Hand-over after my visit to the farm co-operative's machinery dealer

They want a four-rotor agricultural drone of the 15 litre class that spreads granular fertiliser. They would resell and repair about 100 a year for contract growers with small, scattered plots that a tractor can't reach.

- Load: 15 kg of granules, 2 to 5 mm in size, spread at up to 4 kg/min. One person refills from bags while the batteries are changed.
- Air time with a full load: at least 5 minutes.
- Mass with batteries, hopper empty: 12.8 kg.
- Power: 44.4 V nominal, as in the drones they already repair, and 3.9 kW in loaded hover.
- Ready to fly: no more than 2.5 m in any direction.
- Packed, with propellers on: 1.4 x 1.4 m and 0.7 m high. That is the bay in their vans.
- Landing: a full-load touch-down at 1.5 m/s without permanent damage.
- Their light spray-boom extensions slip over a 16 mm tube on each side. The tubes must swing up out of the way. Each extension puts 1.2 N m on its mount at rest.
- Surroundings: fertiliser dust, wet grass, drizzle, 0 to 40 °C.
- Repair: dealer staff must be able to change a broken arm in the field with metric hex keys.

The dealer's price leaves us about 6,000 euros for parts and labour, without batteries. He won't pay for a large set of tools up front.

Our shop does assembly, wiring, welding, printing, turning, milling, sheet cutting and folding, and tube work. Regular suppliers cover castings, forgings, extrusions, rubber, plastics moulding and forming, springs, circuit boards, heat treatment and finishing. Neither we nor they lay up carbon laminate, though finished carbon items can be bought.

# The design

**What the load asks for**

1. **Flying weight.** I expect about 14.5 kg with batteries, so 29.5 kg with the load. That is 29.5 × 9.81 = 289 N, or 72 N a rotor. For gusts and control any one rotor must reach 135 N, about 1.9 times its share. On the ground I took 3 g, which is too little for springy legs, as the landing check shows.

**Rotors that still fold**

2. **Propellers of 813 mm on a 980 mm square.** The discs clear each other by 167 mm, and the longest span is 1,386 + 813 = 2,199 mm. With the fold at a 324 mm radius, the hanging motor box clears the ground by 59 mm. The 2.5 m limit would allow 938 mm propellers, which need less power. For the same ground clearance their fold must move out to 412 mm, and the packed aircraft then measures 1.41 m, just over the van's limit. Legs 88 mm longer would let the fold stay, but at full thrust such propellers take 4.6 × 938 / 813 = 5.3 N m, above the motor's 5 peak, and so need heavier motors.

3. **Arms fold down, not sideways.** The pin lies 23 mm below the tube's axis, so thrust presses the end faces above it together. The flight moment at the fold is 135 × 0.369 = 50 N m, against a joint rating of 100 N m. With a sideways fold the same moment would pass through the hinge's lugs, and their wear would tilt the rotor. Here the latch only holds the arm up on the ground: about 1.3 × 9.81 × 0.369 / 0.046 = 102 N at rest, and three times that at touch-down. Its hook is undercut 2 degrees, so that weight draws it shut. With the propellers turned crosswise, the packed aircraft is about 1.2 m square.

4. **Aluminium tube and plate.** Carbon would be lighter, but neither we nor our suppliers lay it up. The arms are 7075 tube, 30 x 1.2. At the outer root clamp the stress is 135 × 507 / 752 mm³ = 91 MPa. Two 2 mm plates, 36 mm apart, hold eight slit clamps.

**Direct drive**

5. **One outrunner per rotor, without gears.** Ideal hover power is 289 N × 7.54 m/s = 2.18 kW. With an assumed rotor efficiency of 0.7 and drive efficiency of 0.8 that becomes 3.9 kW, or 88 A. At about 3,000 rpm each motor gives 780 W / 314 rad/s = 2.5 N m, against 3 rated. At 135 N and 4,100 rpm it gives about 4.6, against 5 peak. At 100 rpm a volt that speed takes 41 of the 44.4 V, so full thrust needs well-charged batteries. Two 6901-2RS bearings, sealed on both sides, carry the thrust; their static rating is about 1.5 kN. The speed controller sits on the box's cover, which spreads its heat, behind slotted walls. The slots also let in drizzle and fertiliser dust, so the controllers are bought potted and the stators with varnished windings.

**Hopper, batteries and balance**

6. **Batteries in a bay on top of the tank.** Two 12 Ah packs in series centre 75 mm behind the middle, which shifts the empty aircraft's balance by 3.1 × 75 / 14.5 = 16 mm. Laid the same way behind the tank, 250 mm back, they would shift it by 53 mm.

7. **Filling through the bay's floor.** Granules heap up under a small nose filler and block it. A 148 x 226 mm hatch lies under the battery tray instead. Tray and lid slide out of the same two rails, and one pin locks both. This suits refilling at a battery change; the price is that the packs must always come out.

8. **Rotomoulded HDPE tank.** It resists fertiliser and needs one cheap tool. The wall is 2.5 mm and the sloping floors stand at 35 degrees. Eight M5 rivet nuts hang it from the legs.

**Spreading without jams**

9. **One motor for disc and agitator.** The 124 mm disc runs at up to 1,200 rpm on the motor's tail shaft. A 14:1 gearbox turns the agitator at 86 rpm. Throwing 4 kg/min takes 0.067 × 0.062² × 126 = 0.032 N m of the rated 0.06. Whether the remaining 14 × 0.028 = 0.39 N m, less gearbox losses, turns the agitator in a full tank is to be tested. The agitator's bar clears the floor plate by 11 mm and the spout by 7 mm, more than the largest granule.

10. **A fixed steel plate over the gate.** The plate carries the granules above it, and the gate feels granules only through one window. The servo gives 1 N m rated, doubled by a 44:88 gear pair. That is 2 / 0.037 = 54 N at the window's outer edge; whether it shears the hardest granule has to be measured.

**Landing gear from one joint**

11. **18 x 1 mm tubes and a single moulded tee half.** Twenty halves make all ten joints, so 2,000 a year share one mould. Welded joints would soften the 7075. The legs splay 17 degrees, with skids 496 mm apart. Two hinged 16 mm stubs on the side rails take the boom extensions.

**Power and wiring**

12. **A 150 A fuse, 150 A plugs and a locking switch in the canopy wall.** Sustained current is limited to 120 A, which gives (120/88)^⅔ = 1.23 times the weight in thrust; 5 s bursts of 200 A give 1.73. The rotors' wires run inside the arms, with slack for the 23 × π/2 = 36 mm that folding takes. One cable down a tail leg feeds the spreader. The locking switch has an off and an on contact, of which one is always closed. Once the packs are plugged in, the power board must find first the off contact closed and then the on contact, so that a broken wire to either shows before the start. Only then, and while the on contact stays closed, does it send an all-clear, on a lead of its own, to the flight computer. Without it the computer won't start the rotors; in flight it only warns.

**Making 100 a year**

- Sawn and drilled: arms, legs, skids, rails.
- Laser-cut: frame plates, tray, covers, foam seals.
- Milled: fold sockets, clamps, motor boxes. Their slits, bores and threads would need machining on a casting too.
- Turned: motor bases, caps, shafts, adapters.
- Vacuum-formed ASA: canopy, with drafted walls and a single tool.
- Printed ASA: most of the spreader's housings, the disc and the agitator. Moulds for so many parts wouldn't pay back under the cost aim.
- Bought: propellers, stators, magnets, controllers, packs, flight computer, gear motor, servo, bearings.

**Assembly and service**

1. Fit the tank with rivet nuts, filler, spout and tray rails; add hangers, legs, rails and skids.
2. Build the lower plate with clamps, power board and deck, and screw it to the legs.
3. Build motors and arms on the bench. Slide each arm into its clamps, locate it with one screw and plug it in.
4. Close the upper plate, tighten the clamps and fit the electronics.
5. Slide the spreader over the spout; three side screws and one plug hold and feed it. Add the cross bar and boom stubs.
6. Fit canopy, propellers, hatch lid and batteries.

To change an arm, take off the canopy, unplug its power, signal and light leads, remove its locating screw, loosen two clamp screws and draw it out.

**Check against the brief**

- 15 kg load: to be tested in flight. By calculation the current limits leave a thrust of 1.23 times the weight, and 1.73 times in bursts.
- 15 litre class: met only in gross volume, at 16.3 L. Level pouring fills only about 12 L and sweeping by hand about 14.4 L, so light granules won't reach 15 kg. About 3 L stay in the tank until it is tilted. All three are estimates to be tested. The tank must grow, and its floors must slope right down to the outlet; its size has to be worked out for the dealer's lightest granules, and it adds weight. Heavier granules must then be weighed out to 15 kg, as a full tank of them would overload the rotors.
- Refilling by one person at a battery change: to be tested. There are about 135 mm between hatch and frame, so the granules go in with a scoop, not straight from the bag.
- 12.8 kg: missed, at about 14.5 kg, and the larger tank and longer legs will add to that. Bought carbon tubes can't save 1.7 kg, as the aluminium ones weigh only about 1.2 kg together. Will the dealer accept the extra weight?
- 44.4 V: met, 2 × 22.2 V. 3.9 kW: to be tested. At an overall efficiency of 0.35 instead of 0.56 it would be 6.2 kW, or 140 A, which is above the sustained limit. Even at 0.56, one more kilogram in tank and legs makes it 3.9 × (30.5/29.5)^1.5 = 4.1 kW, over the dealer's figure. Larger propellers with stronger motors must then be worked out, or the dealer asked to allow more power.
- 5 minutes: 0.8 × 12 / 88 h = 6.5 minutes by calculation, but only 4 at 140 A. To be tested; above 115 A it needs larger packs or propellers.
- 2.5 m span: met, 2.2 m.
- Packed size: met, 1.2 x 1.2 x 0.57 m. The new legs and tank will raise it and must stay within 0.7 m.
- 1.5 m/s landing: ½ × 29.5 × 1.5² = 33 J against an estimated 50 J elastic. To be tested by dropping: stopping within the 22 mm under the spreader would take more than the 3 g assumed, so the spreader may touch the ground first. Longer and stronger legs must give it more room, within the 130 mm of packed height that the larger tank may need too. Even 22 + 130 = 152 mm of springy travel takes 33 + 289 × 0.152 = 77 J and peaks at 2 × 77 / 0.152 = 1,013 N, or 3.5 g, so legs and latches have to be worked out for more than 3 g.
- Boom tubes: met, 16 mm, swinging through 90 degrees. The 1.2 N m is met too: 1,200 / 166 mm³ = 7 MPa in the tube, of about 240 that 6061-T6 bears. Upright, an extension more than 21 mm across would touch the tank, so the dealer must tell us their width. Whether friction holds the tubes up in flight is to be tested; if not, they need a catch.
- Granule size: clearances met at the agitator's bar, 7 mm against 5. The vanes' ends pass only 2 mm under the skirt's pads, where strays can wedge, so the vanes must become lower or shorter. 4 kg/min: to be tested.
- Weather: to be tested. The boxes are vented and the motors have no seals of their own, so the drives rely on potted speed controllers, varnished windings and sealed bearings. The hatch keeps out dust and spray but wouldn't hold liquid. The heat of motors and controllers at 40 °C, and the packs' voltage at 0 °C, are still to be measured.
- Arm change with hex keys: met, with 2 and 2.5 mm keys.
- 6,000 euros: not costed. Parts, labour and the tools for tank, canopy and tee must be priced before release. Printed parts, the shared tee and the simple tank and canopy tools serve it.
- Also open: the spreader hangs 22 mm above the ground, so landing needs a level pad until the longer legs lift it clear of wet grass. A broken switch lead leaves the power as it was. The missing all-clear then keeps the rotors from starting, but rotors that already turn can only be stopped by radio. If the off contact's wire breaks while the switch is on, that shows only when it is next turned off. A second lead to the switch has to be worked out.

**Open points**

- Not yet in the model that follows: the larger tank, the longer and stronger legs, latches worked out for more than 3 g, the lower or shorter vanes, and the second lead to the switch. All five hold up its release.
- The dealer's answers on weight, power and the extensions' width.

design.py (build123d, millimetres) builds the pieces and their assembly, and ends with product, the parts list, where each made piece names the folder of its shop programs. Its other words: bodies: what moves as one, the first standing still; joins: how the copies of a body hold; joints: a tree, each at 0 in the pose drawn; stops: copies that meet at the end of a range; couples: gears, screws, belts and cables; springs: their two ends; cables: drawn only; order: each copy with the way it comes from, and how far; show: about six seconds of the product at work; beside: lies by the product; carries: the load of its use; yearly: how many are made in a year; spec: the ratings, loads, sizes and flows of such a product; drives: what moves each axis; tools: tool points with their payload; balances: it walks, flies, swims or balances; unit: two parts of one bought reducer or screw. Part 1 of 4:

FILE: design.py
"""Four-rotor agricultural drone, 15 litre class, with folding arms and a granule spreader. The nose is +y."""
import functools
from bisect import bisect
from collections import namedtuple
from itertools import accumulate
from math import acos, atan, copysign, cos, degrees, hypot, pi, radians, sin, sqrt, tan

from build123d import *


# ================================================================ sizes
ARM_Z, ARM_ANGLES, FOLD_R, ROTOR_R = 500, (45, 135, 225, 315), 324, 693
ARM_D, ARM_WALL = 30, 1.2
TUBE_D, TUBE_WALL = 18, 1
END_HEAD, END_L, END_GRIP, BUSH_BORE = 1, 8, 0.5, 23  # inserts in the tubes' open ends
SEAT_PLAY, BOND_PLAY, SHEET = 0.1, 0.05, 1.5
PITCH = {2.5: 0.45, 3: 0.5, 4: 0.7, 5: 0.8}  # ISO metric coarse
CLEAR = {3: 3.4, 4: 4.5, 5: 5.5}  # ISO 273 medium
RIVET_HOLE = 3.1
FILLET, SMALL_FILLET, HOOK_FILLET, LEAD_IN = 3.2, 2.1, 1.6, 0.5

FLOOR_Z, FLOOR_T, ROOF_T, CLAMP_H, BELLY_T, BELLY_PLAY = 480, 2, 2, 18, 0.5, 0.4
ROOF_Z = ARM_Z + CLAMP_H
ROOF_TOP = ROOF_Z + ROOF_T
PLATE_X, PLATE_Y, PLATE_CORNER, PLATE_OPENING = 150, 153, 191, 70
CLAMP_RS, CLAMP_W, CLAMP_T, CLAMP_BOLT, STUB_R = (112, 186), 46, 10, 19, 100
FRAME_SPACER_D, FRAME_TAP, SPACER_D, SPACER_OUT, SPACER_ALONG = 6, 9, 8, 141, 78
BOARD_LIFT, BOARD_T, DECK_LIFT, DECK_W, DECK_L, PAD_T = 6, 1.6, 19, 96, 60, 3
BOARD_Z = FLOOR_Z + FLOOR_T + BOARD_LIFT
DECK_Z = BOARD_Z + BOARD_T + DECK_LIFT
BOARD_HALF, BOARD_NECK, BOARD_TAIL_X, BOARD_TAIL_Y, XT60_R, XT60_PITCH = 48, 20, 52, -140, 39, 7.2
DECK_BOLTS = [(x, y) for x in (-42, 42) for y in (-13, 13)]
TAIL_BOLTS = [(-40, -116), (40, -116)]
LEAD_XS, LEAD_Y, LEAD_D, GROMMET_D, GROMMET_FLANGE = (-40, -27, 27, 40), -132, 6.5, 9.5, 12  # 8 AWG silicone leads, 200 C
FUSE, FUSE_BODY, FUSE_PITCH, FUSE_Y, STUD_HOLE, STUD_L = (41, 12, 0.8), (16, 8), 30, -133, 5.2, 10  # MIDI bolt-down fuse on two M5 studs
FUSE_STUDS = [(way * FUSE_PITCH / 2, FUSE_Y) for way in (-1, 1)]
PAYLOAD_HOLE, LIGHT_LEAD = (-58, -130), (-12, -157)
COMPUTER, POWER_MODULE, RECEIVER, CONVERTER = (72.6, 48, 22.8), (34.4, 53.4, 14.5), (21.1, 41.8, 5.3), (55, 30, 12)
MODULE_R = 100

# canopy, heights from its rim
CANOPY_X, CANOPY_Y, CANOPY_CORNER = 160, 163, 201
CANOPY_WALL, CANOPY_DRAFT, END_BEVEL, SIDE_BEVEL, CANOPY_R = 1.6, 3, 6, 8, 4
RIDGE_H, ROOF_SLOPE = 78, 5.5
VALLEY_H, VALLEY_SLOPE, VALLEY_FLANK, VALLEY_HALF, VALLEY_TAPER, VALLEY_FORK = 65, 1.8, 33, 20, 5.5, 42
DIAMOND_H, DIAMOND_TIP, DIAMOND_FORK, DIAMOND_FLANK, DIAMOND_X, DIAMOND_Y = 79, 56, 45, 21, 78, 141
NOTCH_D, CANOPY_SCREW_H, SWITCH_Y, SWITCH_H, LIGHT_H = 32, 26, -45, 20, 21
ANTENNA_Y, ANTENNA_D, ANTENNA_H, ANTENNA_FOOT, LIGHT = 122, 52, 11, 16, (30, 29, 6)
LENS = (25, 24, 1)
TAPE_T, SEAL_T = 1.5, 1  # foam tape and rubber washers on the canopy
BRACKET_W, BRACKET_FOOT, BRACKET_RIVET, BRACKET_DROP, CLINCH_HOLE = 14, 14, 8, 21, 4.2
STRIP_R, STRIP = 223, (52, 11, 1.5)  # light strips on the arm stubs

# arm fold: x outward from the butting faces, z from the arm's axis
SOCKET_D, THROAT_D, INNER_L, INNER_SEAT, OUTER_L, OUTER_SEAT = 34, 24, 48, 38, 54, 40
LUG_HALF, LUG_DROP, PINCH_DROP, SLIT, SLIT_SAW, SLIT_DROP = 6, 24.3, 20.8, 1.5, 40, 33.5
INNER_PINCH, OUTER_PINCH, INNER_RIVET, OUTER_RIVET, INNER_SLIT, OUTER_SLIT = (-38,), (34, 48), -25, 31, -30, 41
PIVOT_DROP, PIVOT_D, EYE_R, HEEL, TONGUE_HALF, WASHER_T, FORK_HALF = 23, 6, 6.5, 14.5, 8.4, 1.6, 10.15
HEAD_L, POCKET_L, POCKET_DROP = 15, 8.2, 14.8
FOLD_BUSH_BORE, FOLD_BUSH_L = 21, 8
EAR_HALF, EAR_R, EAR_Z, SLOT_HALF, SLOT_Z, CATCH_TOP = 8, 11, 26, 4.2, 17.5, 27
LATCH_X, LATCH_Z, CATCH_X, LATCH_PIN, LATCH_T, LATCH_LIFT, LATCH_TAIL = 11, 23, -6, 4, 8, 15, 49
HOOK_DEPTH, HOOK_UNDERCUT, HOOK_PLAY, HOOK_BACK, PIN_PLAY = 2.5, 2, 0.03, 8.5, 0.03
PAD_L, PAD_Z, SPRING_X, SPRING_Z, SPRING_L = 32, 18.5, 27, 16.5, 12
SPRING_POCKET_D, SPRING_SEAT_D = 6.3, 7  # the latch's pocket guides the spring, and the socket's wider seat lets it lean
SPRING_D, SPRING_WIRE, SPRING_COILS, SPRING_FREE = 6, 0.7, 7, 17  # 10 N as fitted, which shuts the latch with 0.16 N m
FOLD_RANGE, FOLD_RATING, PEAK_THRUST = 90, 100, 135  # degrees, N m, N

# motor box: x outward from the rotor's axis, z from the arm's axis
BOX_IN, BOX_OUT, BOX_HALF, BOX_BOTTOM, BOX_TOP, BOX_CHAMFER = -59, 49, 29, -17.5, 18, 6
BOX_WALL, BOX_ROOF, BOX_END, BOX_POST_R = 2, 3.5, 6, 4
NECK_END, NECK_SEAT, NECK_RIVET, NECK_SLIT = -97, 40, -76, -80
COLLAR_D, COLLAR_W, COLLAR_DROP, COLLAR_PINCH, WIDE_SLIT = 38, 10, 26, 22.8, 2.5
COVER_SCREWS = [(x, way * y) for x, y in ((45, 25), (-51, 23)) for way in (-1, 1)]
VENT_L, VENT_W, VENT_XS, VENT_ZS, END_VENT_L = 25, 2.5, (-23, 21), (-10, -5, 0, 5, 10), 30
PHASE_X, PHASE_PITCH, PHASE_SLOT, BASE_WINDOW = 32, 4, (25, 12), (19, 9)  # the slot passes the motor's plug
ESC, ESC_X, ESC_SCREW_X = (70, 35, 18), 5, 26
MR60, MR60_NOSE, MR60_PITCH, MR60_Y = (21, 8.2, 14), 7, 6.5, -9.5

# motor: z from the top of the box
MOTOR_PCD, SPIGOT_D, SPIGOT_H, SPIGOT_RELIEF = 44, 28, 1.5, 0.2
REGISTER_DEPTH = SPIGOT_H + SPIGOT_RELIEF  # the motor seats on its flange; the register's floor only keeps the bearings in
BEARING_D, BEARING_W, SHAFT_D, BEARING_TOP, LIP_D = 24, 6, 12, 29, 21  # 6901, bought as 2RS with a seal on both sides
BEARING_GAP = BEARING_TOP + SPIGOT_H - 2 * BEARING_W
BASE_D, BASE_T, BASE_HUB_D, BASE_HUB_H, BASE_WINDOWS = 86, 2.5, 52, 7, 8
STATOR_D, STATOR_BORE, STATOR_Z, STATOR_H, SLOTS, POLES, AIR_GAP = 80, 30, 10, 20, 36, 42, 0.5
BELL_D, BELL_BORE, BELL_Z, CAP_D, CAP_T, CAP_SPIGOT, MOTOR_H = 90, 87, 4.5, 93, 3, 4, 41.5
FAN_IN, FAN_OUT, FAN_RIBS, FAN_RIB, FAN_DEPTH, SHOULDER_D = 19, 41.5, 6, 2.5, 5.2, 15.5
ADAPTER_D, ADAPTER_H, ADAPTER_BORE, ADAPTER_FLOOR, HUB_PCD = 38, 29.5, 20, 5.5, 29
PROP_D, PROP_PITCH, PROP_HUB, PROP_BORE, PROP_PLATE_T = 813, 254, (104, 36, 10), 8, 2
# radius, leading edge, trailing edge, thickness
BLADE = [(44, 17, -17, 9), (54, 17.5, -17.5, 9.4), (66, 19, -25, 9.5), (84, 23, -38, 9), (110, 26, -44, 8), (150, 27, -44, 7), (200, 26, -40, 5.8),
         (260, 23, -33, 4.6), (320, 19, -25, 3.5), (370, 14, -18, 2.6), (394, 8, -15, 2), (403, 1, -14, 1.4), (PROP_D / 2, -7, -13, 0.8)]

# landing gear: s is the distance up a leg from the skid's axis
SKID_X, SKID_Z, SKID_L, LEG_Y, SPLAY = 248, 16, 546, 120, 17
SLEEVE_D, SLEEVE_L, SLEEVE_END, SLEEVE_HOLE = 32, 136, 6, 10
RAIL_S, BAR_Y = 142, -56
TEE_D, TEE_RUN, TEE_BRANCH, TEE_BOLT, TEE_BOSS_D, TEE_BOSS_H, TEE_GAP, TEE_BLEND, TUBE_END = 23, 44, 30, 21, 9, 12, 0.25, 1, 9.25
FLANGE_W, FLANGE_L, FLANGE_DROP, FLANGE_SCREW = 36, 35, 12, (11, 12.5)
LEG_SOCKET_L, LEG_SEAT, LEG_BOLT_DROP, LEG_PINCH, LEG_SLIT = 48, 38, 22, (14.5, -42), 14
LEG_TOP_S = (FLOOR_Z - SKID_Z) / cos(radians(SPLAY))
HANGER_H, HANGER_IN, HANGER_OUT, HANGER_HALF, HANGER_TAB, HANGER_BOLT_H = 14, 17, 13, 12, 5, 9
HANGER_SCREW_X, HANGER_SCREW_YS = 6, (32, 54)
BOOM_D, BOOM_WALL, BOOM_L, BOOM_LEAN, BOOM_RANGE = 16, 1, 169, 2, 90
BOOM_CLAMP_HALF, BOOM_CLAMP_TOP, BOOM_CLAMP_T, BOOM_PIVOT_Z, KNUCKLE_HALF, KNUCKLE_T, KNUCKLE_NECK, KNUCKLE_COLLAR, KNUCKLE_SPIGOT = 12, 30, 16, 21, 6.5, 8, 15.5, 2, 20

# tank
TANK_WALL, TANK_R, TANK_SLOPE = 2.5, 6, 35
TANK_TOP, TANK_BOTTOM, TANK_X, TANK_TAIL, TANK_SHOULDER = 383, 172, 125, -168, 145
WING_X, WING_Y, SCOOP, SCOOP_Z = 188, 104, 30, 362
KEEL_X, KEEL_Z, SUMP_X, SUMP_TAIL, SUMP_NOSE = 43, 189, 52, -47, 128
SNOUT_X, SNOUT_Y, SNOUT_TOP = 40, 292, 350
BAY_X, BAY_Y, BAY_Z = 102, 92, 345
NECK_Y, NECK_D, NECK_TOP, NECK_R, NECK_BORE, NECK_PITCH = 252, 54, 384, 3, 38, 2
FILLER_H, FILLER_THREAD, FILLER_SPIGOT = 22, 18, 43
LID_D, LID_H, GASKET_T, GASKET_SQUEEZE = 65, 21, 2, 0.4
NUT_HOLE, NUT_PETALS, NUT_FLANGE, NUT_L, PETAL_T, OUTLET_D = {4: 6, 5: 7.5}, {4: 14, 5: 18}, 1, 14, 1.2, 66  # slotted rivet nuts
RAIL_X, RAIL_W, RAIL_H, TRAY_W, TRAY_TAIL, TRAY_NOSE, TRAY_SCREW_YS = 88, 18, 13, 192, -178, 17, (-150, 0)
TRAY_LIFT, GROOVE_H, GROOVE_DEPTH, GROOVE_PLAY, EAR_STOP = 8, 2, 5, 0.8, -162  # the tray and the hatch lid slide in the rails
HATCH, HATCH_Y, HATCH_R, HATCH_BEVEL, HATCH_LAP = (148, 226), -37, 12, 1, 9  # filling hatch under the tray
HATCH_T, HATCH_GAP, HATCH_SEAL_W, HATCH_SEAL_T = 3, 2, 7, 3
LOCK_Y, LOCK_HOLE, LOCK_D, LOCK_GRIP, LOCK_BALL, LOCK_RING = -172, 4.8, 4.7, 9.5, 0.4, 20  # detent pin 3/16 x 3/8 inch
RAIL_FOOT = BAY_Z + NUT_FLANGE
TRAY_Z, HATCH_Z = RAIL_FOOT + TRAY_LIFT, BAY_Z + HATCH_GAP
TRAY_ROWS, TRAY_PITCH, TRAY_SLOT = (-128, -68, -8), 7, (3.5, 18)
PACK, PACK_Y, STRAP_YS, STRAP_W, STRAP_T, AS150, AS150_PITCH = (75, 170, 60), -75, (-115, -35), 20, 1.2, (27, 14, 28), 13.5
CUSHION, CUSHION_YS, SOCKET_FOOT, SOCKET_L, SOCKET_H, PACK_LEAD_H = (140, 20, 2), (-148, -98, -38), 12, 16, 42, 8
PACK_X, PACKS_HALF = (PACK[0] + CUSHION[2]) / 2, PACK[0] + CUSHION[2] / 2

# spreader: x and y from the disc's axis, z from the floor
SPREADER_Y = 70
GUARD_R, GUARD_Z, GUARD_TOP, GUARD_T, GUARD_EAR, SKIRT_LIP = 70, 22, 49, 3, (90, 42), 2
EAR_SCREW, TAIL_SCREW, SKIRT_PAD = (64, 17), (45, -45), 8
BARREL_R, BARREL_TOP, PRINT_WALL = 48, 138, 2
POD_R, GEAR_Z, GEAR_T, GATE_HUB_D, COLUMN_R, COLUMN_D, COLUMN_ANGLES = 20.5, 131.5, 6, 20, 50.2, 10, (30, 150, 270)
POD_CAP_D, POD_CAP_LIP, POD_CAP_TOP, LIP_SEAL = 44, 2, 141, (14, 4)
MODULE, GATE_TEETH, PINION_TEETH, BACKLASH, GATE_RANGE, GATE_PLATE_T = 1, 88, 44, 0.2, 90, 1
WINDOW_IN, WINDOW_OUT, WINDOW_ANGLE = 23, 37, 70
FEED_ANGLE, DROP_ANGLE = -55, 48  # granules that land here leave the disc in a fan about the nose, clear of the skirt
SERVO_ANGLE, SERVO, SERVO_OFFSET, SERVO_TAB_Z, SERVO_SCREWS = -40, (20, 40, 37), 10, 112.5, [(x, y) for x in (-5, 5) for y in (-24, 24)]
SADDLE_T, CEMENT_GAP = 12, 0.1
HORN_D, HORN_T, HORN_PCD = 20, 4.5, 14  # round servo horn with four M3
SERVO_R = MODULE * (GATE_TEETH + PINION_TEETH) / 2
THROAT_R, THROAT_BORE, THROAT_FLANGE, THROAT_FLANGE_T, THROAT_SCREW = 45, 76, 92, 5, 36
SPOUT_D, SPOUT_BORE, SPOUT_L, SPOUT_KEY, NECK_SCREW_Z, NECK_BOSS_R, NECK_ANGLES = 80, 74, 16, (6, 4), 156, 49, (-60, 60, 180)
INSERT_PROUD = 0.2  # the neck screws seat on their inserts
DISC_D, DISC_Z, DISC_T, VANES, VANE_H, DISC_HUB = 124, 25, 2.5, 6, 11, (18, 18)
SPIN_D, SPIN_L, SPIN_PILOT, SPIN_RATIO, SPIN_SCREW_Y, GEARBOX_PCD = 36, 77, (22, 2), 14, 12.5, 28  # gear motor, standing on its tail
SPINDLE_D, SPINDLE_FLAT, SPINDLE_ENDS, STIR_D, STIR_FLAT, STIR_ENDS = 5, 2, (28, 112), 8, 3, (112.5, 153)
AGITATOR_Z, AGITATOR_TOP, AGITATOR_HUB, AGITATOR_R, SWEEP_W, SWEEP_T = 141.5, 156, 22, 30, 10, 6
CASE_W, CASE_TOP, CASE_FRONT, CASE_BACK, CASE_PLATE, CASE_R = 142, 130, -98, -70, 2.5, 7
POST_X, POST_W = 23, 7
CASE_SCREWS, BACK_SCREWS = [(x, z) for x in (-65, 65) for z in (55, 124)], [(x, z) for x in (-POST_X, POST_X) for z in (66, 78)]
DISPLAY, DISPLAY_DEPTH, DISPLAY_AT, KNOB_D, KNOB_AT, KNOB_SWING, CASE_INLET = (76, 42), 8, (-18, 87), 22, (40, 78), 135, (-83, 112)
PORT_D, PORT_L, PORT_PLUG_L, MOTOR_PORT, SERVO_PORT = 8, 9, 20, (-52, 62), (52, 62)  # M8 round connectors
CONTROL, CONTROL_AT, CONTROL_LIFT, CONTROL_HOLES, DUCT_W, DUCT_H = (84, 36), (15, 104), 6, [(-37, 13), (37, -13)], 6, 5

# ================================================================ tools of the drawing board
X, Y, Z = Vector(1, 0, 0), Vector(0, 1, 0), Vector(0, 0, 1)
UP = (Align.CENTER, Align.CENTER, Align.MIN)
DOWN = (Align.CENTER, Align.CENTER, Align.MAX)
Bore = namedtuple("Bore", "d at along depth kind", defaults=["drill"])  # kind: drill, flat, ream, tap, tap through


def polar(r, angle):
    return r * cos(radians(angle)), r * sin(radians(angle))


def circle_of(d, count, first=0):
    return [polar(d / 2, first + 360 * k / count) for k in range(count)]


def at(x, y, z, up=Z):
    """A place whose z axis looks along up."""
    return Plane((x, y, z), z_dir=up).location


def cut_bores(bores):
    for bore in bores:
        with Locations(Plane(bore.at, z_dir=bore.along)):
            Cylinder(bore.d / 2, bore.depth, align=UP, mode=Mode.SUBTRACT)
            if bore.kind == "tap":
                Cylinder((bore.d - PITCH[bore.d]) / 2, bore.depth + 3 * PITCH[bore.d], align=UP, mode=Mode.SUBTRACT)


def cut_seat(d, mouth, along, depth):
    """A tube's seat with its lead-in."""
    with Locations(Plane(mouth, z_dir=along)):
        Cylinder(d / 2, depth, align=UP, mode=Mode.SUBTRACT)
        Cone(d / 2 + LEAD_IN, d / 2, LEAD_IN, align=UP, mode=Mode.SUBTRACT)


def block(x0, x1, y0, y1, z0, z1, mode=Mode.ADD):
    with Locations((x0, y0, z0)):
        Box(x1 - x0, y1 - y0, z1 - z0, align=Align.MIN, mode=mode)


def rod(d, z0, z1, places=((0, 0),), mode=Mode.ADD):
    with Locations(*[(x, y, z0) for x, y in places]):
        Cylinder(d / 2, z1 - z0, align=UP, mode=mode)


def outline(points):
    """A closed outline through (x, y) or (x, y, corner radius)."""
    with BuildSketch(mode=Mode.PRIVATE) as sketch:
        area = sum(a[0] * b[1] - a[1] * b[0] for a, b in zip(points, [*points[1:], points[0]]))
        Polygon(*[p[:2] for p in (points if area > 0 else points[::-1])], align=None)
        for p in points:
            if len(p) == 3:
                fillet(sketch.vertices().sort_by_distance((p[0], p[1], 0))[0], p[2])
    return sketch.sketch


def mirrored(points):
    """Completes the right half of an outline."""
    return [*points, *[(-p[0], *p[1:]) for p in points[::-1]]]


def sector(r0, r1, middle, angle, corner):
    with BuildSketch(mode=Mode.PRIVATE) as sketch:
        Circle(r1)
        Circle(r0, mode=Mode.SUBTRACT)
        add(outline([(0, 0), *[polar(2 * r1, middle + k * angle / 2) for k in (-1, 0, 1)]]), mode=Mode.INTERSECT)
        fillet(sketch.vertices(), corner)
    return sketch.sketch


def turned(profile, mode=Mode.ADD):
    """Revolves (diameter, z) about the z axis."""
    revolve(Plane.XZ * outline([(d / 2, z) for d, z in profile]), Axis.Z, mode=mode)


def tube(d, wall, length, bores=()):
    with BuildPart() as piece:
        with BuildSketch():
            Circle(d / 2)
            Circle(d / 2 - wall, mode=Mode.SUBTRACT)
        extrude(amount=length)
        cut_bores(bores)
    return piece.part


def across(d, z, along, size, kind="drill"):
    """A cross hole through something of that size that stands on the z axis."""
    return Bore(d, Vector(0, 0, z) - along * size / 2, along, size, kind)


def pinch(x, z):
    """Clearance in one jaw of a slit lug, thread in the other."""
    return [Bore(CLEAR[3], (x, LUG_HALF, z), -Y, LUG_HALF), Bore(3, (x, LUG_HALF, z), -Y, 2 * LUG_HALF, "tap through")]


def ribbed_ring(d, *ribs):
    """A circle with upright ribs (half width, signed reach), blended into it."""
    with BuildSketch(mode=Mode.PRIVATE) as sketch:
        Circle(d / 2)
        for half, reach in ribs:
            with Locations((0, reach / 2)):
                Rectangle(2 * half, abs(reach))
        fillet([v for v in sketch.vertices() if abs(hypot(v.X, v.Y) - d / 2) < 1e-4 and abs(v.Y) > 1], FILLET)
    return sketch.sketch


def cut_slit(start, end):
    with BuildSketch(Plane.XZ, mode=Mode.PRIVATE) as saw:
        with Locations(((start + end) / 2, -SLIT_DROP)):
            SlotCenterToCenter(abs(end - start), SLIT_SAW)
    extrude(saw.sketch, SLIT / 2, both=True, mode=Mode.SUBTRACT)


def facet(point, heading, lean):
    """A plane through a point. Its outer side looks toward heading (from +x, about z), raised by lean."""
    return Plane(point, z_dir=(*polar(cos(radians(lean)), heading), sin(radians(lean))))


def both_sides(*planes):
    return [*planes, *(Plane((-p.origin.X, p.origin.Y, p.origin.Z), z_dir=(-p.z_dir.X, p.z_dir.Y, p.z_dir.Z)) for p in planes)]


def bevel(a, b, size):
    """The plane that breaks the edge between two others."""
    normal, reach = a.z_dir + b.z_dir, a.z_dir.dot(a.origin) + b.z_dir.dot(b.origin)
    return Plane(normal * (reach / normal.length ** 2), z_dir=normal).offset(-size)


def faceted(planes, inset=0):
    """The solid behind all planes, each moved in by inset."""
    with BuildPart(mode=Mode.PRIVATE) as solid:
        Box(1400, 1400, 1400)
        for plane in planes:
            split(bisect_by=plane.offset(-inset), keep=Keep.BOTTOM)
    return solid.part


def gear_outline(teeth):
    """Involute spur teeth, 20 degrees, with a tooth on +x."""
    pitch_r = MODULE * teeth / 2
    base_r, involute = pitch_r * cos(radians(20)), lambda a: tan(a) - a
    half = lambda r: degrees((pi * MODULE / 2 - BACKLASH) / (2 * pitch_r) + involute(radians(20)) - involute(acos(min(base_r / r, 1))))
    root, tip, step, edges = pitch_r - 1.25 * MODULE, pitch_r + MODULE, 360 / teeth, []
    for k in range(teeth):
        rising, falling = ([polar(r, k * step + way * half(r)) for r in (root, pitch_r, tip)] for way in (-1, 1))
        edges += [Edge.make_three_point_arc(*rising), Edge.make_line(rising[-1], falling[-1]), Edge.make_three_point_arc(*falling[::-1]),
                  Edge.make_line(falling[0], polar(root, (k + 1) * step - half(root)))]
    return Face(Wire(edges))


# ================================================================ places
ARMS = [Rot(0, 0, angle) * Pos(0, 0, ARM_Z) for angle in ARM_ANGLES]
FOLDS = [arm * Pos(FOLD_R, 0, 0) for arm in ARMS]
BOXES = [arm * Pos(ROTOR_R, 0, 0) for arm in ARMS]
MOTORS = [box * Pos(0, 0, BOX_TOP) for box in BOXES]
HUBS = [motor * Pos(0, 0, MOTOR_H + ADAPTER_H) * Rot(0, 0, 90) for motor in MOTORS]
SIDES = [Rot(0, 0, angle) * Pos(SKID_X, 0, SKID_Z) * Rot(0, -SPLAY, 0) for angle in (0, 180)]
LEGS = [side * Pos(0, y, 0) for side in SIDES for y in (-LEG_Y, LEG_Y)]
LEG_TOPS = [leg * Pos(0, 0, LEG_TOP_S) * Rot(0, SPLAY, 0) for leg in LEGS]
RAILS = [side * Pos(0, 0, RAIL_S) * Rot(0, SPLAY, 0) for side in SIDES]
RAIL_OUT, RAIL_Z = RAILS[0].position.X, RAILS[0].position.Z
BOOM_CLAMPS = [rail * Rot(0, -BOOM_LEAN, 0) for rail in RAILS]
BOOMS = [clamp * Pos(0, 0, BOOM_PIVOT_Z) for clamp in BOOM_CLAMPS]
HANGER_S = (TANK_TOP + NUT_FLANGE - SKID_Z) / cos(radians(SPLAY))
HANGERS, HANDS = [leg * Pos(0, 0, HANGER_S) * Rot(0, SPLAY, 0) for leg in LEGS], (1, -1, 1, -1)
TEES = [*[leg * Plane((0, 0, 0), x_dir=Y, z_dir=X).location for leg in LEGS],
        *[leg * Plane((0, 0, RAIL_S), x_dir=Z * way, z_dir=X).location for leg, way in zip(LEGS, (-1, 1, -1, 1))],
        *[Plane((way * RAIL_OUT, BAR_Y, RAIL_Z), x_dir=Y * way, z_dir=Z).location for way in (1, -1)]]
CANOPY = Pos(0, 0, FLOOR_Z)
SPREADER = Pos(0, SPREADER_Y, 0)
SERVO_AXIS = Rot(0, 0, SERVO_ANGLE) * Pos(SERVO_R, 0, 0)
CASE_FACE = Plane((0, CASE_FRONT, 0), x_dir=X, z_dir=-Y).location
CASE_REAR = Plane((0, CASE_BACK, 0), x_dir=X, z_dir=-Y).location


def spot(place, x=0, y=0, z=0):
    return (place * Pos(x, y, z)).position


def way_of(place, direction):
    return spot(place, *direction) - place.position


def flat(point):
    return point.X, point.Y


CLAMPS = [arm * Plane((r - CLAMP_T / 2, 0, 0), x_dir=Y, z_dir=X).location for arm in ARMS for r in CLAMP_RS]
SLIT_SIDES, CLOSED_SIDES = ([flat(spot(arm, r, way * CLAMP_BOLT)) for arm in ARMS for r in CLAMP_RS] for way in (1, -1))
STUB_SCREWS = [flat(spot(arm, CLAMP_RS[0])) for arm in ARMS]
SIDE_SPACERS = [(i * SPACER_OUT, j * SPACER_ALONG) for i in (1, -1) for j in (1, -1)]
END_SPACERS = [(y, x) for x, y in SIDE_SPACERS]
FRAME_HOLES = SLIT_SIDES + CLOSED_SIDES + SIDE_SPACERS + END_SPACERS
BRACKETS = [Pos(x, y, ROOF_TOP) * Rot(0, 0, 0 if x > 0 else 180) for x, y in SIDE_SPACERS]
GROMMETS = [*[(x, LEAD_Y) for x in LEAD_XS], PAYLOAD_HOLE]
FLANGE_SCREWS = [(i * FLANGE_SCREW[0], j * FLANGE_SCREW[1]) for i in (-1, 1) for j in (-1, 1)]
LEG_SCREWS = [flat(spot(top, x, y)) for top in LEG_TOPS for x, y in FLANGE_SCREWS]
BAY_NUTS = [(x, y) for x in (-RAIL_X, RAIL_X) for y in TRAY_SCREW_YS]
WING_NUTS = [flat(spot(hanger, HANGER_SCREW_X, way * y)) for hanger, way in zip(HANGERS, HANDS) for y in HANGER_SCREW_YS]
THROAT_SCREWS = [(i * THROAT_SCREW, j * THROAT_SCREW) for i in (-1, 1) for j in (-1, 1)]
SUMP_NUTS = [(x, y + SPREADER_Y) for x, y in THROAT_SCREWS]
COLUMNS = [polar(COLUMN_R, angle) for angle in COLUMN_ANGLES]
SKIRT_SCREWS = [(way * x, y) for x, y in (EAR_SCREW, TAIL_SCREW) for way in (-1, 1)]
NECK_SCREWS = [Rot(0, 0, angle) * at(NECK_BOSS_R + INSERT_PROUD, 0, NECK_SCREW_Z, X) for angle in NECK_ANGLES]


def on_side_wall(y, height, way=1):
    """A place on the outside of the canopy's right (1) or left (-1) wall."""
    return Rot(0, 0, 90 - 90 * way) * Pos(CANOPY_X - height * tan(radians(CANOPY_DRAFT)), way * y, height) * Rot(0, 90 - CANOPY_DRAFT, 0)


CANOPY_SCREWS = [on_side_wall(y, CANOPY_SCREW_H, 1 if x > 0 else -1) for x, y in SIDE_SPACERS]
SWITCH = on_side_wall(SWITCH_Y, SWITCH_H)
LIGHT_PLACE = Pos(0, -CANOPY_Y + LIGHT_H * tan(radians(CANOPY_DRAFT)), LIGHT_H) * Rot(90 - CANOPY_DRAFT, 0, 0)


# ================================================================ centre frame
def frame_outline(notch=False):
    reach = PLATE_CORNER * sqrt(2)
    side = [(PLATE_X, -66, 3), (PLATE_X - 22, -56, 5), (PLATE_X - 22, 56, 5), (PLATE_X, 66, 3)] if notch else []
    return outline(mirrored([(reach - PLATE_Y, -PLATE_Y, 5), (PLATE_X, PLATE_X - reach, 5), *side, (PLATE_X, reach - PLATE_X, 5), (reach - PLATE_Y, PLATE_Y, 5)]))


def frame_window(inner, outer, narrow, wide):
    return outline([(inner, -narrow, 6), (outer, -wide, 6), (outer, wide, 6), (inner, narrow, 6)])


def make_lower_plate():
    with BuildPart() as plate:
        with BuildSketch():
            add(frame_outline())
            for angle in (0, 90, 180):
                add(Rot(0, 0, angle) * frame_window(56, 136, 26, 76), mode=Mode.SUBTRACT)
            add(Rot(0, 0, 270) * frame_window(44, 104, 18, 46), mode=Mode.SUBTRACT)
            Circle(32, mode=Mode.SUBTRACT)
            with Locations(*FRAME_HOLES, *DECK_BOLTS, *TAIL_BOLTS):
                Circle(CLEAR[3] / 2, mode=Mode.SUBTRACT)
            with Locations(*LEG_SCREWS):
                Circle(CLEAR[4] / 2, mode=Mode.SUBTRACT)
            with Locations(*GROMMETS):
                Circle(GROMMET_D / 2, mode=Mode.SUBTRACT)
        extrude(amount=FLOOR_T)
    return plate.part


def make_belly_cover():
    # stuck under the lower plate, it shuts the plate's windows and reaches to the canopy's rim
    inset = CANOPY_WALL + BELLY_PLAY
    x, y, reach = CANOPY_X - inset, CANOPY_Y - inset, (CANOPY_CORNER - inset) * sqrt(2)
    with BuildPart() as cover:
        with BuildSketch():
            add(outline(mirrored([(reach - y, -y, CANOPY_R), (x, x - reach, CANOPY_R), (x, reach - x, CANOPY_R), (reach - y, y, CANOPY_R)])))
            with Locations(*[flat(top.position) for top in LEG_TOPS]):
                RectangleRounded(FLANGE_W + 4, FLANGE_L + 2, 4, mode=Mode.SUBTRACT)
            with Locations(*FRAME_HOLES, *DECK_BOLTS, *TAIL_BOLTS):
                Circle(3.5, mode=Mode.SUBTRACT)
            with Locations(*[(way * sum(LEAD_XS[2:]) / 2, LEAD_Y) for way in (-1, 1)]):
                SlotCenterToCenter(LEAD_XS[3] - LEAD_XS[2], GROMMET_FLANGE + 1, mode=Mode.SUBTRACT)
            with Locations(PAYLOAD_HOLE):
                Circle(GROMMET_FLANGE / 2 + 0.5, mode=Mode.SUBTRACT)
            with Locations((LIGHT_LEAD[0], -y)):
                SlotCenterToCenter(2 * (y + LIGHT_LEAD[1]), 4, rotation=90, mode=Mode.SUBTRACT)
        extrude(amount=BELLY_T)
    return cover.part


def make_upper_plate():
    with BuildPart() as plate:
        with BuildSketch():
            add(frame_outline(notch=True))
            add(outline([(*polar(PLATE_OPENING / cos(pi / 8), 22.5 + 45 * k), 8) for k in range(8)]), mode=Mode.SUBTRACT)
            add(Rot(0, 0, 90) * frame_window(82, 138, 36, 72), mode=Mode.SUBTRACT)
            add(Rot(0, 0, 270) * frame_window(120, 142, 56, 68), mode=Mode.SUBTRACT)
            with Locations(*FRAME_HOLES):
                Circle(CLEAR[3] / 2, mode=Mode.SUBTRACT)
            with Locations(*STUB_SCREWS):
                Circle(3.5, mode=Mode.SUBTRACT)
            with Locations(*[flat(spot(bracket, -BRACKET_RIVET)) for bracket in BRACKETS]):
                Circle(RIVET_HOLE / 2, mode=Mode.SUBTRACT)
        extrude(amount=ROOF_T)
    return plate.part


def make_deck():
    with BuildPart() as deck:
        with BuildSketch():
            RectangleRounded(DECK_W, DECK_L, 10)
            with Locations(*DECK_BOLTS):
                Circle(CLEAR[3] / 2, mode=Mode.SUBTRACT)
            with GridLocations(24, 0, 3, 1):
                SlotOverall(30, 14, rotation=90, mode=Mode.SUBTRACT)
        extrude(amount=SHEET)
    return deck.part


CLAMP_JAW = CLAMP_H - WIDE_SLIT / 2
CLAMP_BORES = [*[Bore(3, (-CLAMP_BOLT, way * CLAMP_H, CLAMP_T / 2), -Y * way, FRAME_TAP, "tap") for way in (1, -1)],
               Bore(3, (0, CLAMP_H, CLAMP_T / 2), -Y, CLAMP_H - ARM_D / 2 + 0.5, "tap through"),
               Bore(CLEAR[3], (CLAMP_BOLT, CLAMP_H, CLAMP_T / 2), -Y, CLAMP_JAW), Bore(3, (CLAMP_BOLT, -CLAMP_H, CLAMP_T / 2), Y, CLAMP_JAW, "tap through")]


def make_root_clamp():
    """Screwed to both plates. The arm slides in, and the long screw from above draws the slit shut."""
    with BuildPart() as clamp:
        with BuildSketch():
            RectangleRounded(CLAMP_W, 2 * CLAMP_H, 1)
        extrude(amount=CLAMP_T)
        cut_seat(ARM_D + SEAT_PLAY, (0, 0, CLAMP_T), -Z, CLAMP_T)
        block(0, CLAMP_W, -WIDE_SLIT / 2, WIDE_SLIT / 2, 0, CLAMP_T, Mode.SUBTRACT)
        cut_bores(CLAMP_BORES)
    return clamp.part


SPACER_BORES = [Bore(3, (0, 0, 2 * CLAMP_H), -Z, FRAME_TAP, "tap"), Bore(3, (0, 0, 0), Z, FRAME_TAP, "tap")]


def make_frame_spacer():
    with BuildPart() as spacer:
        rod(FRAME_SPACER_D, 0, 2 * CLAMP_H)
        cut_bores(SPACER_BORES)
    return spacer.part


def make_board_spacer():
    return tube(SPACER_D, (SPACER_D - CLEAR[3]) / 2, BOARD_LIFT)


def make_deck_spacer():
    return tube(SPACER_D, (SPACER_D - CLEAR[3]) / 2, DECK_LIFT)


def make_damping_pad():
    with BuildPart() as pad:
        with BuildSketch():
            RectangleRounded(COMPUTER[0] - 4, COMPUTER[1] - 2, 4)
            RectangleRounded(COMPUTER[0] - 24, COMPUTER[1] - 22, 4, mode=Mode.SUBTRACT)
        extrude(amount=PAD_T)
    return pad.part


POWER_BOARD_OUTLINE = mirrored([(BOARD_TAIL_X, BOARD_TAIL_Y), (BOARD_TAIL_X, BOARD_NECK - BOARD_HALF - BOARD_TAIL_X), (BOARD_NECK, -BOARD_HALF),
                                (BOARD_HALF, -BOARD_NECK), (BOARD_HALF, BOARD_NECK), (BOARD_NECK, BOARD_HALF)])


def xt60_pin(angle, way):
    return flat(spot(Rot(0, 0, angle), XT60_R, -way * XT60_PITCH / 2))


def make_power_board():
    with BuildPart() as board:
        with BuildSketch():
            add(outline([(*p, 2) for p in POWER_BOARD_OUTLINE]))
            with Locations(*DECK_BOLTS, *TAIL_BOLTS):
                Circle(1.6, mode=Mode.SUBTRACT)
            with Locations(*[xt60_pin(angle, way) for angle in ARM_ANGLES for way in (-1, 1)]):
                Circle(1.35, mode=Mode.SUBTRACT)
            with Locations(*FUSE_STUDS, *[(x, LEAD_Y) for x in LEAD_XS]):
                Circle(STUD_HOLE / 2, mode=Mode.SUBTRACT)
        extrude(amount=BOARD_T)
    return board.part


# ================================================================ canopy
@functools.cache
def canopy_body(inset=0, below=0):
    corner, side = CANOPY_CORNER / sqrt(2), facet((CANOPY_X, 0, 0), 0, CANOPY_DRAFT)
    planes = [facet((0, 0, -below - inset), 0, -90), *both_sides(side)]
    for way in (-1, 1):
        roof = facet((0, 0, RIDGE_H), 90 * way, 90 - ROOF_SLOPE)
        end, cut = facet((0, way * CANOPY_Y, 0), 90 * way, CANOPY_DRAFT), facet((corner, way * corner, 0), 45 * way, CANOPY_DRAFT)
        planes += [roof, end, bevel(roof, end, END_BEVEL), *both_sides(cut, bevel(roof, cut, END_BEVEL), bevel(roof, side, SIDE_BEVEL))]
    floor = facet((0, 0, VALLEY_H), 90, VALLEY_SLOPE - 90)
    stem = both_sides(facet((VALLEY_HALF, 0, VALLEY_H), -VALLEY_TAPER, VALLEY_FLANK - 90))
    fork = both_sides(facet((VALLEY_HALF, 0, VALLEY_H), VALLEY_FORK - 90, VALLEY_FLANK - 90))
    diamond = [facet((0, 0, DIAMOND_H), 0, 90), facet((0, 0, VALLEY_H - 5 - 2 * inset), 0, -90), facet((0, DIAMOND_Y, DIAMOND_H), 90, 35),
               *both_sides(facet((0, DIAMOND_TIP, DIAMOND_H), DIAMOND_FORK - 90, 90 - DIAMOND_FLANK), facet((DIAMOND_X, DIAMOND_TIP + DIAMOND_X, DIAMOND_H), 35, 45))]
    with BuildPart(mode=Mode.PRIVATE) as body:
        add(faceted(planes, inset))
        fillet([e for e in body.edges() if e.center().Z > 1], CANOPY_R - inset)
        add(faceted([floor, *stem, facet((0, 30, 0), 90, 0)], -inset), mode=Mode.SUBTRACT)
        add(faceted([floor, *fork], -inset), mode=Mode.SUBTRACT)
        crown = faceted(diamond, inset)
        add(crown.fillet(CANOPY_R - inset, [e for e in crown.edges() if e.center().Z > VALLEY_H - 4]))
    return body.part


NOTCH_H = ARM_Z - FLOOR_Z
CANOPY_BORES = [*[Bore(NOTCH_D, (*polar(CANOPY_CORNER + 1, angle), NOTCH_H), Vector(*polar(-1, angle)), 7, "flat") for angle in ARM_ANGLES],
                *[Bore(d, spot(place, z=1), way_of(place, -Z), 4) for d, place in [(6.2, SWITCH), *[(CLEAR[3], screw) for screw in CANOPY_SCREWS]]],
                Bore(6, (0, ANTENNA_Y, DIAMOND_H + 1), -Z, 4)]


def make_canopy():
    with BuildPart() as canopy:
        add(canopy_body())
        add(canopy_body(CANOPY_WALL, 1), mode=Mode.SUBTRACT)
        cut_bores(CANOPY_BORES)
        with PolarLocations(CANOPY_CORNER, 4, ARM_ANGLES[0]):
            Box(12, NOTCH_D, 2 * NOTCH_H, mode=Mode.SUBTRACT)
    return canopy.part


def make_antenna_pad():
    return tube(ANTENNA_FOOT, (ANTENNA_FOOT - CANOPY_BORES[-1].d) / 2, TAPE_T)


def make_light_pad():
    with BuildPart() as pad:
        with BuildSketch():
            RectangleRounded(LIGHT[0] - 2, LIGHT[1] - 2, 2)
        extrude(amount=TAPE_T)
    return pad.part


BRACKET_BEND = 90 - CANOPY_DRAFT
BRACKET_SEAT = Pos(-SPACER_OUT, 0, FLOOR_Z - ROOF_TOP) * on_side_wall(0, CANOPY_SCREW_H) * Pos(0, 0, -CANOPY_WALL - SHEET)
BRACKET_HOLE = -BRACKET_SEAT.position.Z / sin(radians(BRACKET_BEND))
BRACKET_KNEE = BRACKET_SEAT.position.X - BRACKET_HOLE * cos(radians(BRACKET_BEND))


def make_canopy_bracket():
    """Riveted to the upper plate and held down by a frame screw; it carries a clinch nut behind the canopy's wall."""
    knee, lean = Vector(BRACKET_KNEE, 0), Vector(*polar(1, -BRACKET_BEND))
    out, outer_knee = Vector(-lean.Y, lean.X) * SHEET, (BRACKET_KNEE + SHEET * tan(radians(BRACKET_BEND / 2)), SHEET)
    tip = knee + lean * BRACKET_DROP
    with BuildPart() as bracket:
        extrude(Plane.XZ * outline([(-BRACKET_FOOT, 0), (*flat(knee), SHEET), flat(tip), flat(tip + out), (*outer_knee, 2 * SHEET), (-BRACKET_FOOT, SHEET)]), BRACKET_W / 2, both=True)
        cut_bores([Bore(CLEAR[3], (0, 0, 0), Z, SHEET), Bore(RIVET_HOLE, (-BRACKET_RIVET, 0, 0), Z, SHEET), Bore(CLINCH_HOLE, BRACKET_SEAT.position, way_of(BRACKET_SEAT, Z), SHEET)])
    return bracket.part


# ================================================================ arms
STUB_L = FOLD_R - INNER_L + INNER_SEAT - STUB_R
OUTER_ARM_R = FOLD_R + OUTER_L - OUTER_SEAT
OUTER_ARM_L = ROTOR_R + NECK_END + NECK_SEAT - OUTER_ARM_R
STUB_BORES = [across(RIVET_HOLE, CLAMP_RS[0] - STUB_R, X, ARM_D), across(RIVET_HOLE, FOLD_R + INNER_RIVET - STUB_R, Y, ARM_D)]
OUTER_ARM_BORES = [across(RIVET_HOLE, r - OUTER_ARM_R, Y, ARM_D) for r in (FOLD_R + OUTER_RIVET, ROTOR_R + NECK_RIVET)]


def make_arm_stub():
    return tube(ARM_D, ARM_WALL, STUB_L, STUB_BORES)


def make_outer_arm():
    return tube(ARM_D, ARM_WALL, OUTER_ARM_L, OUTER_ARM_BORES)


def rivet_holes(x):
    return [Bore(RIVET_HOLE, (x, way * (SOCKET_D / 2 + 0.5), 0), -Y * way, 4) for way in (1, -1)]


def eye_profile(points):
    """A fold socket seen from the side: its outline, and the eye round the pin blended into the butting face."""
    with BuildSketch(mode=Mode.PRIVATE) as side:
        add(outline(points))
        with Locations((0, -PIVOT_DROP)):
            Circle(EYE_R)
        fillet([v for v in side.vertices() if abs(v.X) < 1e-4 and abs(abs(v.Y + PIVOT_DROP) - EYE_R) < 1e-4 and v.Y > min(p[1] for p in points) + 1], SMALL_FILLET)
    return Plane.XZ * side.sketch


INNER_BORES = [*rivet_holes(INNER_RIVET), *[b for x in INNER_PINCH for b in pinch(x, -PINCH_DROP)],
               Bore(PIVOT_D, (0, SOCKET_D / 2, -PIVOT_DROP), -Y, SOCKET_D, "ream"), Bore(LATCH_PIN + PIN_PLAY, (CATCH_X, EAR_HALF, LATCH_Z), -Y, 2 * EAR_HALF, "ream")]


def make_inner_socket():
    low = -PIVOT_DROP - EYE_R
    with BuildPart() as socket:
        extrude(Plane.YZ.offset(-INNER_L) * ribbed_ring(SOCKET_D, (LUG_HALF, -LUG_DROP)), INNER_L - HEAD_L)
        with BuildSketch(Plane.YZ.offset(-HEAD_L)):
            add(ribbed_ring(SOCKET_D, (EAR_HALF, CATCH_TOP + 1)))
            Rectangle(SOCKET_D, 1 - low, align=(Align.CENTER, Align.MAX))
        extrude(amount=HEAD_L)
        block(0, EYE_R + 1, -SOCKET_D / 2, SOCKET_D / 2, low - 1, -THROAT_D / 2)
        side = eye_profile([(-INNER_L, -LUG_DROP), (-HEAD_L, -LUG_DROP), (-3, low, 5), (0, low), (0, CATCH_TOP, 3.5), (-HEAD_L, CATCH_TOP, 3.5), (-HEAD_L, PAD_Z), (-INNER_L, PAD_Z)])
        extrude(side, SOCKET_D, both=True, mode=Mode.INTERSECT)
        # the fork: room for the tongue, and the face on which its heel lands
        extrude(Plane.YZ.offset(-POCKET_L) * outline(mirrored([(FORK_HALF, low - 1), (FORK_HALF, -POCKET_DROP, SMALL_FILLET)])), POCKET_L, mode=Mode.SUBTRACT)
        extrude(Plane.YZ.offset(-HEAD_L) * outline(mirrored([(FORK_HALF, low - 1), (FORK_HALF, -PIVOT_DROP, SMALL_FILLET)])), HEAD_L, mode=Mode.SUBTRACT)
        block(0, EYE_R + 1, -FORK_HALF, FORK_HALF, low - 1, 0, Mode.SUBTRACT)
        extrude(Plane.YZ.offset(-HEAD_L) * outline(mirrored([(SLOT_HALF, SLOT_Z, SMALL_FILLET), (SLOT_HALF, CATCH_TOP + 1)])), HEAD_L, mode=Mode.SUBTRACT)
        cut_seat(ARM_D + SEAT_PLAY, (-INNER_L, 0, 0), X, INNER_SEAT)
        cut_seat(THROAT_D, (0, 0, 0), -X, INNER_L)
        cut_bores(INNER_BORES)
        cut_slit(-INNER_L - SLIT_SAW, INNER_SLIT)
    return socket.part

OUTER_BORES = [*rivet_holes(OUTER_RIVET), *[b for x in OUTER_PINCH for b in pinch(x, -PINCH_DROP)],
               Bore(PIVOT_D, (0, TONGUE_HALF, -PIVOT_DROP), -Y, 2 * TONGUE_HALF, "ream"), Bore(LATCH_PIN + PIN_PLAY, (LATCH_X, EAR_HALF, LATCH_Z), -Y, 2 * EAR_HALF, "ream"),
               Bore(SPRING_SEAT_D, (SPRING_X, 0, PAD_Z), -Z, PAD_Z - SPRING_Z, "flat")]


def make_outer_socket():
    low, top, head = -PIVOT_DROP - HEEL, EAR_Z + EAR_R, 2 * EAR_R
    with BuildPart() as socket:
        extrude(Plane.YZ.offset(PAD_L) * ribbed_ring(SOCKET_D, (LUG_HALF, -LUG_DROP)), OUTER_L - PAD_L)
        extrude(Plane.YZ.offset(head) * ribbed_ring(SOCKET_D, (LUG_HALF, -LUG_DROP), (EAR_HALF, PAD_Z)), PAD_L - head)
        extrude(Plane.YZ * ribbed_ring(SOCKET_D, (TONGUE_HALF, low - 1), (EAR_HALF, top + 1)), head)
        block(-EYE_R - 1, 0, -TONGUE_HALF, TONGUE_HALF, low - 1, 0)
        side = eye_profile([(0, low), (5, low, 4), (head, -LUG_DROP), (OUTER_L, -LUG_DROP), (OUTER_L, PAD_Z), (head, PAD_Z), (head, top, EAR_R - 0.5), (0, top, EAR_R - 0.5)])
        extrude(side, SOCKET_D, both=True, mode=Mode.INTERSECT)
        extrude(Plane.XY.offset(SLOT_Z) * outline([(0, -SLOT_HALF), (head - 4, -SLOT_HALF, FILLET), (head - 4, SLOT_HALF, FILLET), (0, SLOT_HALF)]), top, mode=Mode.SUBTRACT)
        block(0, head, -SLOT_HALF, SLOT_HALF, PAD_Z, top + 1, Mode.SUBTRACT)
        cut_seat(ARM_D + SEAT_PLAY, (OUTER_L, 0, 0), -X, OUTER_SEAT)
        cut_seat(THROAT_D, (0, 0, 0), X, OUTER_L)
        cut_bores(OUTER_BORES)
        cut_slit(OUTER_SLIT, OUTER_L + SLIT_SAW)
    return socket.part


def tail_underside(x):
    """The latch's tail lies flat on the pad when the hook is lifted."""
    return x, LATCH_Z - (LATCH_Z - PAD_Z) / cos(radians(LATCH_LIFT)) + (x - LATCH_X) * tan(radians(LATCH_LIFT))


LATCH_BORE = Bore(LATCH_PIN + PIN_PLAY, (LATCH_X, LATCH_T / 2, LATCH_Z), -Y, LATCH_T, "ream")
LATCH_POCKET = Bore(SPRING_POCKET_D, (SPRING_X, 0, PAD_Z), Z, SPRING_Z + SPRING_L - PAD_Z, "flat")


def make_latch():
    """A hook with a ramp on its nose, a heel that it rests on, and a tail for the thumb.
    The hook's face is undercut, so the arm's weight draws it shut; it is honed to its play on its own fold."""
    hook, bar, tip = CATCH_X - LATCH_PIN / 2 - HOOK_PLAY, LATCH_Z + LATCH_PIN / 2 + 0.2, tail_underside(LATCH_TAIL)
    face = lambda z: (hook + (LATCH_Z - z) * tan(radians(HOOK_UNDERCUT)), z)
    with BuildPart() as latch:
        extrude(Plane.XZ * outline([face(LATCH_Z - HOOK_DEPTH), (hook - 1.5, LATCH_Z - HOOK_DEPTH), (hook - 7.5, LATCH_Z + 3, 1.5), (hook - 3, LATCH_Z + HOOK_BACK, 4), (LATCH_X, LATCH_Z + HOOK_BACK, 20),
                                    (SPRING_X + 4, LATCH_Z + 7, 40), (tip[0] - 1, tip[1] + 3.5, 1), (*tip, 1), tail_underside(LATCH_X + 2), (LATCH_X - 2, SLOT_Z), (2, SLOT_Z),
                                    (-1, bar, HOOK_FILLET), (*face(bar), HOOK_FILLET)]), LATCH_T / 2, both=True)
        cut_bores([LATCH_BORE, LATCH_POCKET])
    return latch.part


def make_latch_spring():
    return tube(SPRING_D, SPRING_WIRE, SPRING_L)


PIN_L, PIN_HEAD = SOCKET_D + 0.1, (10, 3)
PIN_PROFILE = [(PIVOT_D - 1, PIN_L), (PIVOT_D - 0.03, PIN_L - 0.5), (PIVOT_D - 0.03, 0), (PIN_HEAD[0], 0), (PIN_HEAD[0], -PIN_HEAD[1])]
PIN_BORE = Bore(3, (0, 0, PIN_L), -Z, 9, "tap")


def make_hinge_pin():
    with BuildPart() as pin:
        turned([(0, PIN_L), *PIN_PROFILE, (0, -PIN_HEAD[1])])
        cut_bores([PIN_BORE])
    return pin.part


def box_outline():
    return outline([(BOX_OUT, -BOX_HALF, 1), (BOX_OUT, BOX_HALF, 1), (BOX_IN + BOX_CHAMFER, BOX_HALF), (BOX_IN, BOX_HALF - BOX_CHAMFER),
                    (BOX_IN, BOX_CHAMFER - BOX_HALF), (BOX_IN + BOX_CHAMFER, -BOX_HALF)])


MOTOR_SCREWS = circle_of(MOTOR_PCD, 4, 45)
BOX_BORES = [*rivet_holes(NECK_RIVET), *[Bore(3, (x, y, BOX_BOTTOM), Z, 8, "tap") for x, y in COVER_SCREWS],
             *[Bore(CLEAR[4], (x, y, BOX_TOP), -Z, BOX_ROOF) for x, y in MOTOR_SCREWS], Bore(LIP_D - 1, (0, 0, BOX_TOP), -Z, BOX_ROOF)]


def make_motor_box():
    (far, far_y), (near, near_y) = COVER_SCREWS[1], COVER_SCREWS[3]
    end, start, side, r = BOX_OUT - BOX_WALL, BOX_IN + BOX_END, BOX_HALF - BOX_WALL, BOX_POST_R
    with BuildPart() as box:
        extrude(Plane.XY.offset(BOX_BOTTOM) * box_outline(), BOX_TOP - BOX_BOTTOM)
        with Locations(at(NECK_END, 0, 0, X)):
            Cylinder(SOCKET_D / 2, BOX_IN - NECK_END, align=UP)
        half = [(start, near_y - r - 1, FILLET), (near + r + 2, near_y - r - 1, 2), (near + r + 2, side, FILLET), (far - r, side, FILLET), (far - r, far_y - r, 2), (end, far_y - r, FILLET)]
        extrude(Plane.XY.offset(BOX_BOTTOM) * outline([*half, *[(x, -y, c) for x, y, c in half[::-1]]]), BOX_TOP - BOX_ROOF - BOX_BOTTOM, mode=Mode.SUBTRACT)
        cut_seat(ARM_D + SEAT_PLAY, (NECK_END, 0, 0), X, NECK_SEAT)
        cut_bores([Bore(THROAT_D, (NECK_END, 0, 0), X, start - NECK_END), Bore(SPIGOT_D, (0, 0, BOX_TOP), -Z, REGISTER_DEPTH), *BOX_BORES])
        cut_slit(NECK_END - SLIT_SAW, NECK_SLIT)
        with BuildSketch(Plane.XY.offset(BOX_TOP)):
            with Locations((PHASE_X, 0)):
                SlotOverall(*PHASE_SLOT, rotation=90)
        extrude(amount=-BOX_ROOF, mode=Mode.SUBTRACT)
        with BuildSketch(Plane.XZ):
            with Locations(*[(x, z) for x in VENT_XS for z in VENT_ZS]):
                SlotOverall(VENT_L, VENT_W)
        extrude(amount=BOX_HALF, both=True, mode=Mode.SUBTRACT)
        with BuildSketch(Plane.YZ.offset(BOX_OUT)):
            with Locations(*[(0, z) for z in VENT_ZS]):
                SlotOverall(END_VENT_L, VENT_W)
        extrude(amount=-BOX_WALL, mode=Mode.SUBTRACT)
    return box.part


ESC_SCREWS = [(ESC_X + way * ESC_SCREW_X, 0) for way in (-1, 1)]


def make_box_cover():
    """Also the speed controller's heat spreader."""
    with BuildPart() as cover:
        with BuildSketch():
            add(box_outline())
            with Locations(*COVER_SCREWS, *ESC_SCREWS):
                Circle(CLEAR[3] / 2, mode=Mode.SUBTRACT)
        extrude(amount=SHEET)
    return cover.part


COLLAR_BORES = pinch(0, -COLLAR_PINCH)


def make_collar():
    with BuildPart() as collar:
        extrude(Plane.YZ * ribbed_ring(COLLAR_D, (LUG_HALF, -COLLAR_DROP)), COLLAR_W / 2, both=True)
        cut_seat(SOCKET_D + SEAT_PLAY / 2, (COLLAR_W / 2, 0, 0), -X, COLLAR_W)
        block(-COLLAR_W, COLLAR_W, -WIDE_SLIT / 2, WIDE_SLIT / 2, -COLLAR_DROP, 0, Mode.SUBTRACT)
        cut_bores(COLLAR_BORES)
    return collar.part


# ================================================================ motors
BASE_TOP = BEARING_TOP + 2
BASE_SEAT = STATOR_BORE - BOND_PLAY
BASE_UPPER = [(BASE_SEAT - 1, BASE_TOP), (BASE_SEAT, BASE_TOP - 0.5), (BASE_SEAT, STATOR_Z), (STATOR_BORE + 4, STATOR_Z), (STATOR_BORE + 4, BASE_HUB_H),
              (BASE_HUB_D, BASE_HUB_H), (BASE_HUB_D, BASE_T), (BASE_D, BASE_T)]
BASE_LOWER = [(SPIGOT_D - 0.7, -SPIGOT_H), (SPIGOT_D - 0.1, 0.3 - SPIGOT_H), (SPIGOT_D - 0.1, 0), (BASE_D, 0)]
BASE_INSIDE = [(BEARING_D + 0.6, -SPIGOT_H), (BEARING_D, 0.3 - SPIGOT_H), (BEARING_D, BEARING_TOP), (LIP_D, BEARING_TOP), (LIP_D, BASE_TOP)]
BASE_BORES = [Bore(4, (x, y, 0), Z, BASE_HUB_H, "tap through") for x, y in MOTOR_SCREWS]


def make_motor_base():
    with BuildPart() as base:
        turned([*BASE_UPPER, *BASE_LOWER[::-1], *BASE_INSIDE])
        cut_bores(BASE_BORES)
        with BuildSketch():  # cooling air and the phase leads pass here
            with PolarLocations(PHASE_X, BASE_WINDOWS):
                SlotOverall(*BASE_WINDOW, rotation=90)
        extrude(amount=BASE_T, mode=Mode.SUBTRACT)
    return base.part


CAP_Z = MOTOR_H - CAP_T - CAP_SPIGOT
CAP_PROFILE = [(SHOULDER_D, BEARING_TOP), (SHOULDER_D, CAP_Z), (BELL_BORE - 0.6, CAP_Z), (BELL_BORE - BOND_PLAY, CAP_Z + 0.8), (BELL_BORE - BOND_PLAY, MOTOR_H - CAP_T), (CAP_D, MOTOR_H - CAP_T)]
CAP_BORE = SHAFT_D + 0.03
CAP_BORES = [Bore(3, (x, y, CAP_Z), Z, MOTOR_H - CAP_Z, "tap through") for x, y in circle_of(HUB_PCD, 4)]


def make_bell_cap():
    with BuildPart() as cap:
        turned([(CAP_BORE, BEARING_TOP), *CAP_PROFILE, (CAP_D, MOTOR_H - 0.5), (CAP_D - 1, MOTOR_H), (CAP_BORE, MOTOR_H)])
        with BuildSketch(Plane.XY.offset(CAP_Z)) as fan:  # the ribs left between the pockets stir the air
            Circle(FAN_OUT)
            Circle(FAN_IN, mode=Mode.SUBTRACT)
            with PolarLocations(FAN_OUT / 2, FAN_RIBS):
                Rectangle(FAN_OUT + 2, FAN_RIB, mode=Mode.SUBTRACT)
            fillet(fan.vertices(), 4.2)
        extrude(amount=FAN_DEPTH, mode=Mode.SUBTRACT)
        cut_bores(CAP_BORES)
    return cap.part


BELL_L = MOTOR_H - CAP_T - BELL_Z


def make_bell_ring():
    return tube(BELL_D, (BELL_D - BELL_BORE) / 2, BELL_L)


SHAFT_END = 0.3 - SPIGOT_H
